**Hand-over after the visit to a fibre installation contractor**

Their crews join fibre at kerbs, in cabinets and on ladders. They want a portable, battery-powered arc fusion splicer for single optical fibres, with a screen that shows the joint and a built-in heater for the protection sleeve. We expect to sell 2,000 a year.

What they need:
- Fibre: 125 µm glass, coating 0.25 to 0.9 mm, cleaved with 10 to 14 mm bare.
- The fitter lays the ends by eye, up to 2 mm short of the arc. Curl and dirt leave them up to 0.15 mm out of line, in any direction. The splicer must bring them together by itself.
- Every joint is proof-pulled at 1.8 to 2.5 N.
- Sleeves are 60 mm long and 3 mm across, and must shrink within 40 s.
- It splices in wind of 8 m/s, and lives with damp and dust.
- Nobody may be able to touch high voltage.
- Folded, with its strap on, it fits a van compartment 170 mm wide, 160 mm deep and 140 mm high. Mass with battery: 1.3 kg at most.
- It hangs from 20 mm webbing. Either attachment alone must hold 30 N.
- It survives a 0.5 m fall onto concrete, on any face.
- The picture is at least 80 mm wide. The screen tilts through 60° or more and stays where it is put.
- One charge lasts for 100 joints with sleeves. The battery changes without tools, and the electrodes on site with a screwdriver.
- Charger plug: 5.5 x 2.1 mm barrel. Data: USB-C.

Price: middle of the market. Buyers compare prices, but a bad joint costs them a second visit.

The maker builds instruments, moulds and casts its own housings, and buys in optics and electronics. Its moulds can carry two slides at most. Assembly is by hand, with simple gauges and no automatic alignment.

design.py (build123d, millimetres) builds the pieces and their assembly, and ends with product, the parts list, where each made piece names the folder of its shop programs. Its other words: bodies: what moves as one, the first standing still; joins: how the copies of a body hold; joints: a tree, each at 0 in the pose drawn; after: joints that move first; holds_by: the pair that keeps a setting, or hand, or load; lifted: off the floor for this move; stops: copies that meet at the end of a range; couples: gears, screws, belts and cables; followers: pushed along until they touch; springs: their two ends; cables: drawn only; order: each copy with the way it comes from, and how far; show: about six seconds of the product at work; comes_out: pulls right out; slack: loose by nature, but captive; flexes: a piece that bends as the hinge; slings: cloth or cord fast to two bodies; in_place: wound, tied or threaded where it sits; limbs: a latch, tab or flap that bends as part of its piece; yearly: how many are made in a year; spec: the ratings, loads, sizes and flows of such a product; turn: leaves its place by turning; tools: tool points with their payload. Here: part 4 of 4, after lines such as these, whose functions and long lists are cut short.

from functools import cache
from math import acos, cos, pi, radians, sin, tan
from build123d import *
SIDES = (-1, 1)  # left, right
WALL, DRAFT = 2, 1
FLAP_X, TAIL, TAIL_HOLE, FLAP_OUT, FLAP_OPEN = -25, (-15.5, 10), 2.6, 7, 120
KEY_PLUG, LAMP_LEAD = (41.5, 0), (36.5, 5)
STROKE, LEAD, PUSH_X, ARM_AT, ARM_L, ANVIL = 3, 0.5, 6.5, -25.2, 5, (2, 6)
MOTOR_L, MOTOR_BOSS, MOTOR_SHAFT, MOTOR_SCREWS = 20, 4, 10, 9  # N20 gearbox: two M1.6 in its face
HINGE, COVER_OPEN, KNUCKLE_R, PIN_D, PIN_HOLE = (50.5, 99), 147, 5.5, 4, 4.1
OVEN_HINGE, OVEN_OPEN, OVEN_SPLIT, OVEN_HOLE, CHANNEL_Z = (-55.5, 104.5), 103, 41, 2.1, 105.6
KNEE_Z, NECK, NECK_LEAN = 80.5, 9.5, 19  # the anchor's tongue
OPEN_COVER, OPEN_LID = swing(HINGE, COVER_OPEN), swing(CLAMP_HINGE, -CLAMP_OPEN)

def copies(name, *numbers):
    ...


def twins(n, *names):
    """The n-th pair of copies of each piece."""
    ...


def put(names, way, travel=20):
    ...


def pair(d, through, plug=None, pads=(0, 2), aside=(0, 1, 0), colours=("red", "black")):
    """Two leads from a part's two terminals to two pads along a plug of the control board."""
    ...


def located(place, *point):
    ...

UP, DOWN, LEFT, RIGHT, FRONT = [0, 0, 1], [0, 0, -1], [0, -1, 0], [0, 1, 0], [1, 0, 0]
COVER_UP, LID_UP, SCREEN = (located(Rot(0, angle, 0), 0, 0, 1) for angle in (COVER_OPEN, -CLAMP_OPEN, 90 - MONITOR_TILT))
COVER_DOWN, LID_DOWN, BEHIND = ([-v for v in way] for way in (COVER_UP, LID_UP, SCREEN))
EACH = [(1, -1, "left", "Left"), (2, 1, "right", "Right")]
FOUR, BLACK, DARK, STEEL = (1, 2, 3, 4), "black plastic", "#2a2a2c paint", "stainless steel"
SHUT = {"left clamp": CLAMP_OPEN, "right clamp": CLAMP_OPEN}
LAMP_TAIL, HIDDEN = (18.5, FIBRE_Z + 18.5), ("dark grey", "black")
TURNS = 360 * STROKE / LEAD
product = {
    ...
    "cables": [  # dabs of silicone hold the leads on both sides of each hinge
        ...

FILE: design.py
        *pair(0.8, [("cover", located(OPEN_COVER, s * x, 0, z)) for s in SIDES for x, z in (LAMP_TAIL, (12, 115.3))[::-s]], colours=HIDDEN),
        *pair(0.8, [*[("cover", located(OPEN_COVER, x, y, z)) for x, y, z in ((LAMP_TAIL[0], 0, LAMP_TAIL[1]), (28, 5, 113), (38, 5, 107.5))],  # over the hinge, with 13 mm of slack when shut
                    (45, 5, 104.5), (45, 5, 94), (45, 5, 90), (37.5, 5, 88.6), (*LAMP_LEAD, 87), (*LAMP_LEAD, 78), (36, -14, 64)], "fibre lamps", colours=HIDDEN),
    ],

    "order": [
        {"group": "mechanism", "steps": [
            {"put": ["Base-1"]},
            *[step for n, s, _, _ in EACH for out in [[0, s, 0]] for step in (
                put(f"Feed nut-{n}", out), {"put": [f"Feed motor-{n}", f"Feed shaft-{n}"], "path": [[0, -s * (MOTOR_SHAFT + 0.2), 0], [0, 0, -30]]}, put(twins(n, "Motor screw"), out), put(f"Gear-{n + 2}", out),
                put([f"Guide rail-{n}", f"Guide block-{n}"], UP), put(twins(n, "Guide screw"), DOWN),
                {"group": f"stage {n}", "steps": [{"put": [f"Stage-{n}"]}, put(f"Anvil-{n}", out), put(f"Stage spring-{n}", [0, -s, 0], 30)]},
                put(f"@stage {n}", UP, 30), put(twins(n, "Stage screw"), UP),
                {"group": f"screw {n}", "steps": [{"put": [f"Lead screw-{n}"]}, put(f"Gear-{n}", out)]}, put(f"@screw {n}", out, 30),
                {"group": f"stand {n}", "steps": [{"put": [f"Stand-{n}"]}, put(f"Flexure-{n}", DOWN), put(twins(2 * n - 1, "Flexure screw"), DOWN)]},
                put(f"@stand {n}", DOWN, 45), put(twins(2 * n, "Flexure screw"), DOWN),
                put(f"Home sensor-{n}", located(Rot(0, 0, 90 + 90 * s) * Rot(DRAFT, 0, 0), 0, 0, -1)), put(twins(n, "Sensor screw"), located(Rot(0, 0, 90 + 90 * s) * Rot(DRAFT, 0, 0), 0, -1, 0)),
                {"group": f"cam drive {n}", "steps": [{"put": [f"Cam motor-{n}", f"Cam shaft-{n}"]}, put(f"Cam-{n}", [0, -s, 0]), put(f"Cam screw-{n}", DOWN)]}, put(f"@cam drive {n}", DOWN))],
            put(copies("Motor pad"), DOWN), put(copies("Motor strap"), DOWN), put(copies("Strap screw", *FOUR), DOWN),  # then a gauge holds both posts in line while the flexures' screws are tightened
            *[put(f"{name}-{n}", [-s, 0, -1], 30) for name in ("Microscope", "Microscope screw") for n, s, _, _ in EACH], put("Well floor-1", UP),
            put(copies("V-groove"), UP)]},  # both are cemented at once, on one gauge, with the cams at half throw
        {"group": "monitor back", "steps": [{"put": ["Monitor back-1"]}, put("Computer-1", SCREEN), put(copies("Computer screw", *FOUR), SCREEN)]},
        {"group": "monitor", "steps": [{"put": ["Monitor frame-1"]}, put("Glass-1", SCREEN), put("Display-1", BEHIND), put("@monitor back", BEHIND), put(copies("Monitor screw", *FOUR), BEHIND)]},
        {"group": "frame of pressers", "steps": [{"put": ["Presser frame-1"]}, put(copies("Frame insert", *FOUR), COVER_DOWN), put(copies("Presser"), COVER_UP), put(copies("Presser spring"), COVER_UP),
                                                 *[put(f"Fibre lamp-{n}", located(Rot(0, COVER_OPEN, 0), s, 0, 1)) for n, s, _, _ in EACH]]},
        {"group": "cover", "steps": [{"put": ["Wind cover-1"]}, put("@frame of pressers", COVER_DOWN, 35), put(copies("Frame screw", *FOUR), COVER_UP), put("Crest-1", COVER_UP), put("Badge-1", COVER_UP),
                                     put(copies("Catch magnet") + copies("Inlet seal"), COVER_DOWN)]},
        *[{"group": f"{side} clamp", "steps": [
            {"put": [f"{Hand} clamp lid-1"]}, *[put(names, LID_DOWN) for names in (twins(n, "Pad spring"), f"Shoe-{n}", [f"Clamp pad-{n + 2}", *twins(n, "Striker")], twins(n, "Striker screw"))],
            put(f"{Hand} clamp base-1", DOWN), put(f"Clamp pin-{n}", [0, s, 0], 30), put([f"Clamp pad-{n}", *twins(n, "Clamp magnet", "Guide pin")], UP)]} for n, s, side, Hand in EACH],
        {"group": "trough", "steps": [{"put": ["Trough-1"]}, put("Heater-1", DOWN)]},
        {"group": "oven body", "steps": [{"put": ["Oven body-1"]}, put(copies("Oven insert"), DOWN), put([*copies("Trough insert"), "Lid sensor-1"], UP)]},
        {"group": "oven lid", "steps": [{"put": ["Oven lid-1"]}, put("Oven window-1", UP), put(["Oven magnet-4", "Oven keeper-3"], DOWN)]},
        *[{"group": f"oven clamp {n}", "steps": [{"put": [f"Oven clamp-{n}"]}, put([f"Oven keeper-{n}", f"Oven cushion-{n}"], DOWN)]} for n in (1, 2)],
        *[{"group": f"holder {n}", "steps": [{"put": [f"Electrode holder-{n}"]}, put(f"Holder insert-{n}", DOWN), put(f"Electrode contact-{n}", UP)]} for n in (1, 2)],
        {"group": "battery", "steps": [{"put": ["Battery door-1"]}, put("Battery-1", UP, 30)]},
        {"group": "key board", "steps": [{"put": ["Key board-1"]}, put(["Power lamp-1", "Oven lamp-1"], UP)]},
        {"group": "top", "steps": [
            {"put": ["Deck-1"]}, put(copies("Cover switch"), DOWN), put("@key board", DOWN), put(copies("Key board screw", *FOUR), DOWN), put("@mechanism", DOWN, 40), put(copies("Bed screw", *FOUR), UP),
            put([*copies("Key", *FOUR, 5, 6), *copies("Inlet pad"), *copies("Catch keeper"), "Fan-1"], UP), put(copies("Key plate"), UP),
            # a 2 mm gauge rod through both contacts sets the holders in line, midway between the V-grooves, while their screws are tightened
            put(["@holder 1", "@holder 2"], UP), put(copies("Holder screw", *FOUR), UP), put(copies("Electrode"), UP), put(copies("Electrode cap"), UP), put(copies("Cap screw"), UP),
            put(["Hinge block-1", "Rear hood-1"], UP), put(copies("Hood screw", *FOUR), UP), put(copies("Screw plug", *FOUR), UP), put("Baffle-1", UP), put("Baffle screw-1", UP),
            put(["@left clamp", "@right clamp"], UP, 30), put(copies("Table screw"), UP),
            put("@oven body", UP), put(copies("Oven screw"), DOWN), put(["@trough", *copies("Oven magnet", 1, 2, 3), *copies("Oven pad")], UP), put(copies("Trough screw"), UP), put("@oven lid", UP), put(["@oven clamp 1", "@oven clamp 2"], UP),
            put("Oven rod-1", LEFT, 120), put("Rod retainer-1", LEFT), put("Rod retainer-2", RIGHT),
            put("@monitor", [1, 0, -1], 30), put(["Hinge barrel-1", "Hinge head-1"], LEFT), put(["Hinge barrel-2", "Hinge head-2"], RIGHT),
            put("@cover", UP, 30), put("Hinge sleeve-1", COVER_DOWN), put(copies("Wave washer"), UP), put("Cover pin-1", LEFT, 30), put("Cover pin-2", RIGHT, 30), put(copies("Pin screw"), UP)]},
        {"group": "shell", "steps": [{"put": ["Shell-1"]}, put(copies("Shell insert", *FOUR, 5), LEFT), put(copies("Shell insert", *range(6, 11)), RIGHT)]},
        {"put": ["Case-1"]}, put(["Battery contacts-1", "Battery pad-1"], DOWN, 35), put(["DC socket-1", "USB socket-1"], LEFT), put("Socket nut-1", RIGHT, 12), put(["Arc module-1", "Control board-1"], UP, 40),
        put(copies("Module screw") + copies("Board screw", *FOUR), UP), put("@shell", UP), put("@top", UP, 90),
        *[step for n, s, _, Hand in EACH for out in [[0, s, 0]] for step in (
            put([f"Spacer-{n}", *twins(n + 1, "Spacer")], out), put([f"{Hand} rail-1", f"{Hand} front bumper-1", f"{Hand} rear bumper-1"], out, 25), put([f"Rail screw-{n}", *twins(n, "Bumper screw")], out),
            {"group": f"anchor {n}", "steps": [{"put": [f"Ring-{n}"]}, {"put": [f"Anchor-{n}"], "path": [located(Rot(-s * NECK_LEAN, 0, 0), 0, *move) for move in ((0, 6), (-s * 12, 0))]}]},
            put(f"@anchor {n}", out), put(twins(n, "Anchor screw"), out), put(f"Hook-{n}", [-1, 0, -0.6], 10))],
        {"put": ["Strap-1"], "in_place": "threaded"},  # it comes sewn to its hooks
        put("Port flap-1", LEFT), put("@battery", DOWN, 30),
    ],
    "show": [{"move": SHUT, "seconds": 0.8}, {"move": {"left feed motor": TURNS, "right feed motor": TURNS}, "seconds": 1}, {"move": {"cover": COVER_OPEN}, "seconds": 1},
             {"move": {"monitor": 50, "left cam motor": 360, "right cam motor": 360}, "light": True, "seconds": 1.2}, {"move": {"monitor": 0}, "seconds": 0.5}, {"move": {"cover": 0}, "seconds": 0.8},
             {"move": {"left clamp": 0, "right clamp": 0, "oven lid": OVEN_OPEN, "left oven clamp": OVEN_OPEN, "right oven clamp": OVEN_OPEN}, "seconds": 0.8},
             {"move": {"flap.slide": FLAP_OUT}, "seconds": 0.3}, {"move": {"flap.turn": -FLAP_OPEN}, "seconds": 0.5}],
    "spec": {"volts": 11.1, "watts": 45, "hot": {"Heater-1": 200},
             "grams": 1080,
             "swap": {"pull": DOWN, "grip": "Battery door-1", "release": "left latch", "tools": False},
             "live": {"Electrode-1": 4000, "Electrode-2": 4000},  # only with the cover shut
             "mates": [["DC socket-1", "DC plug 5.5 x 2.1"], ["USB socket-1", "USB-C plug"]], "loads": [{"on": "Ring-1", "newtons": 30, "way": UP}],
             "work": [{"drive": f"{side} feed motor", "by": "motor", "out": f"{side} feed", "travel": STROKE, "newtons": 2, "rated": 10} for _, _, side, _ in EACH]},
}
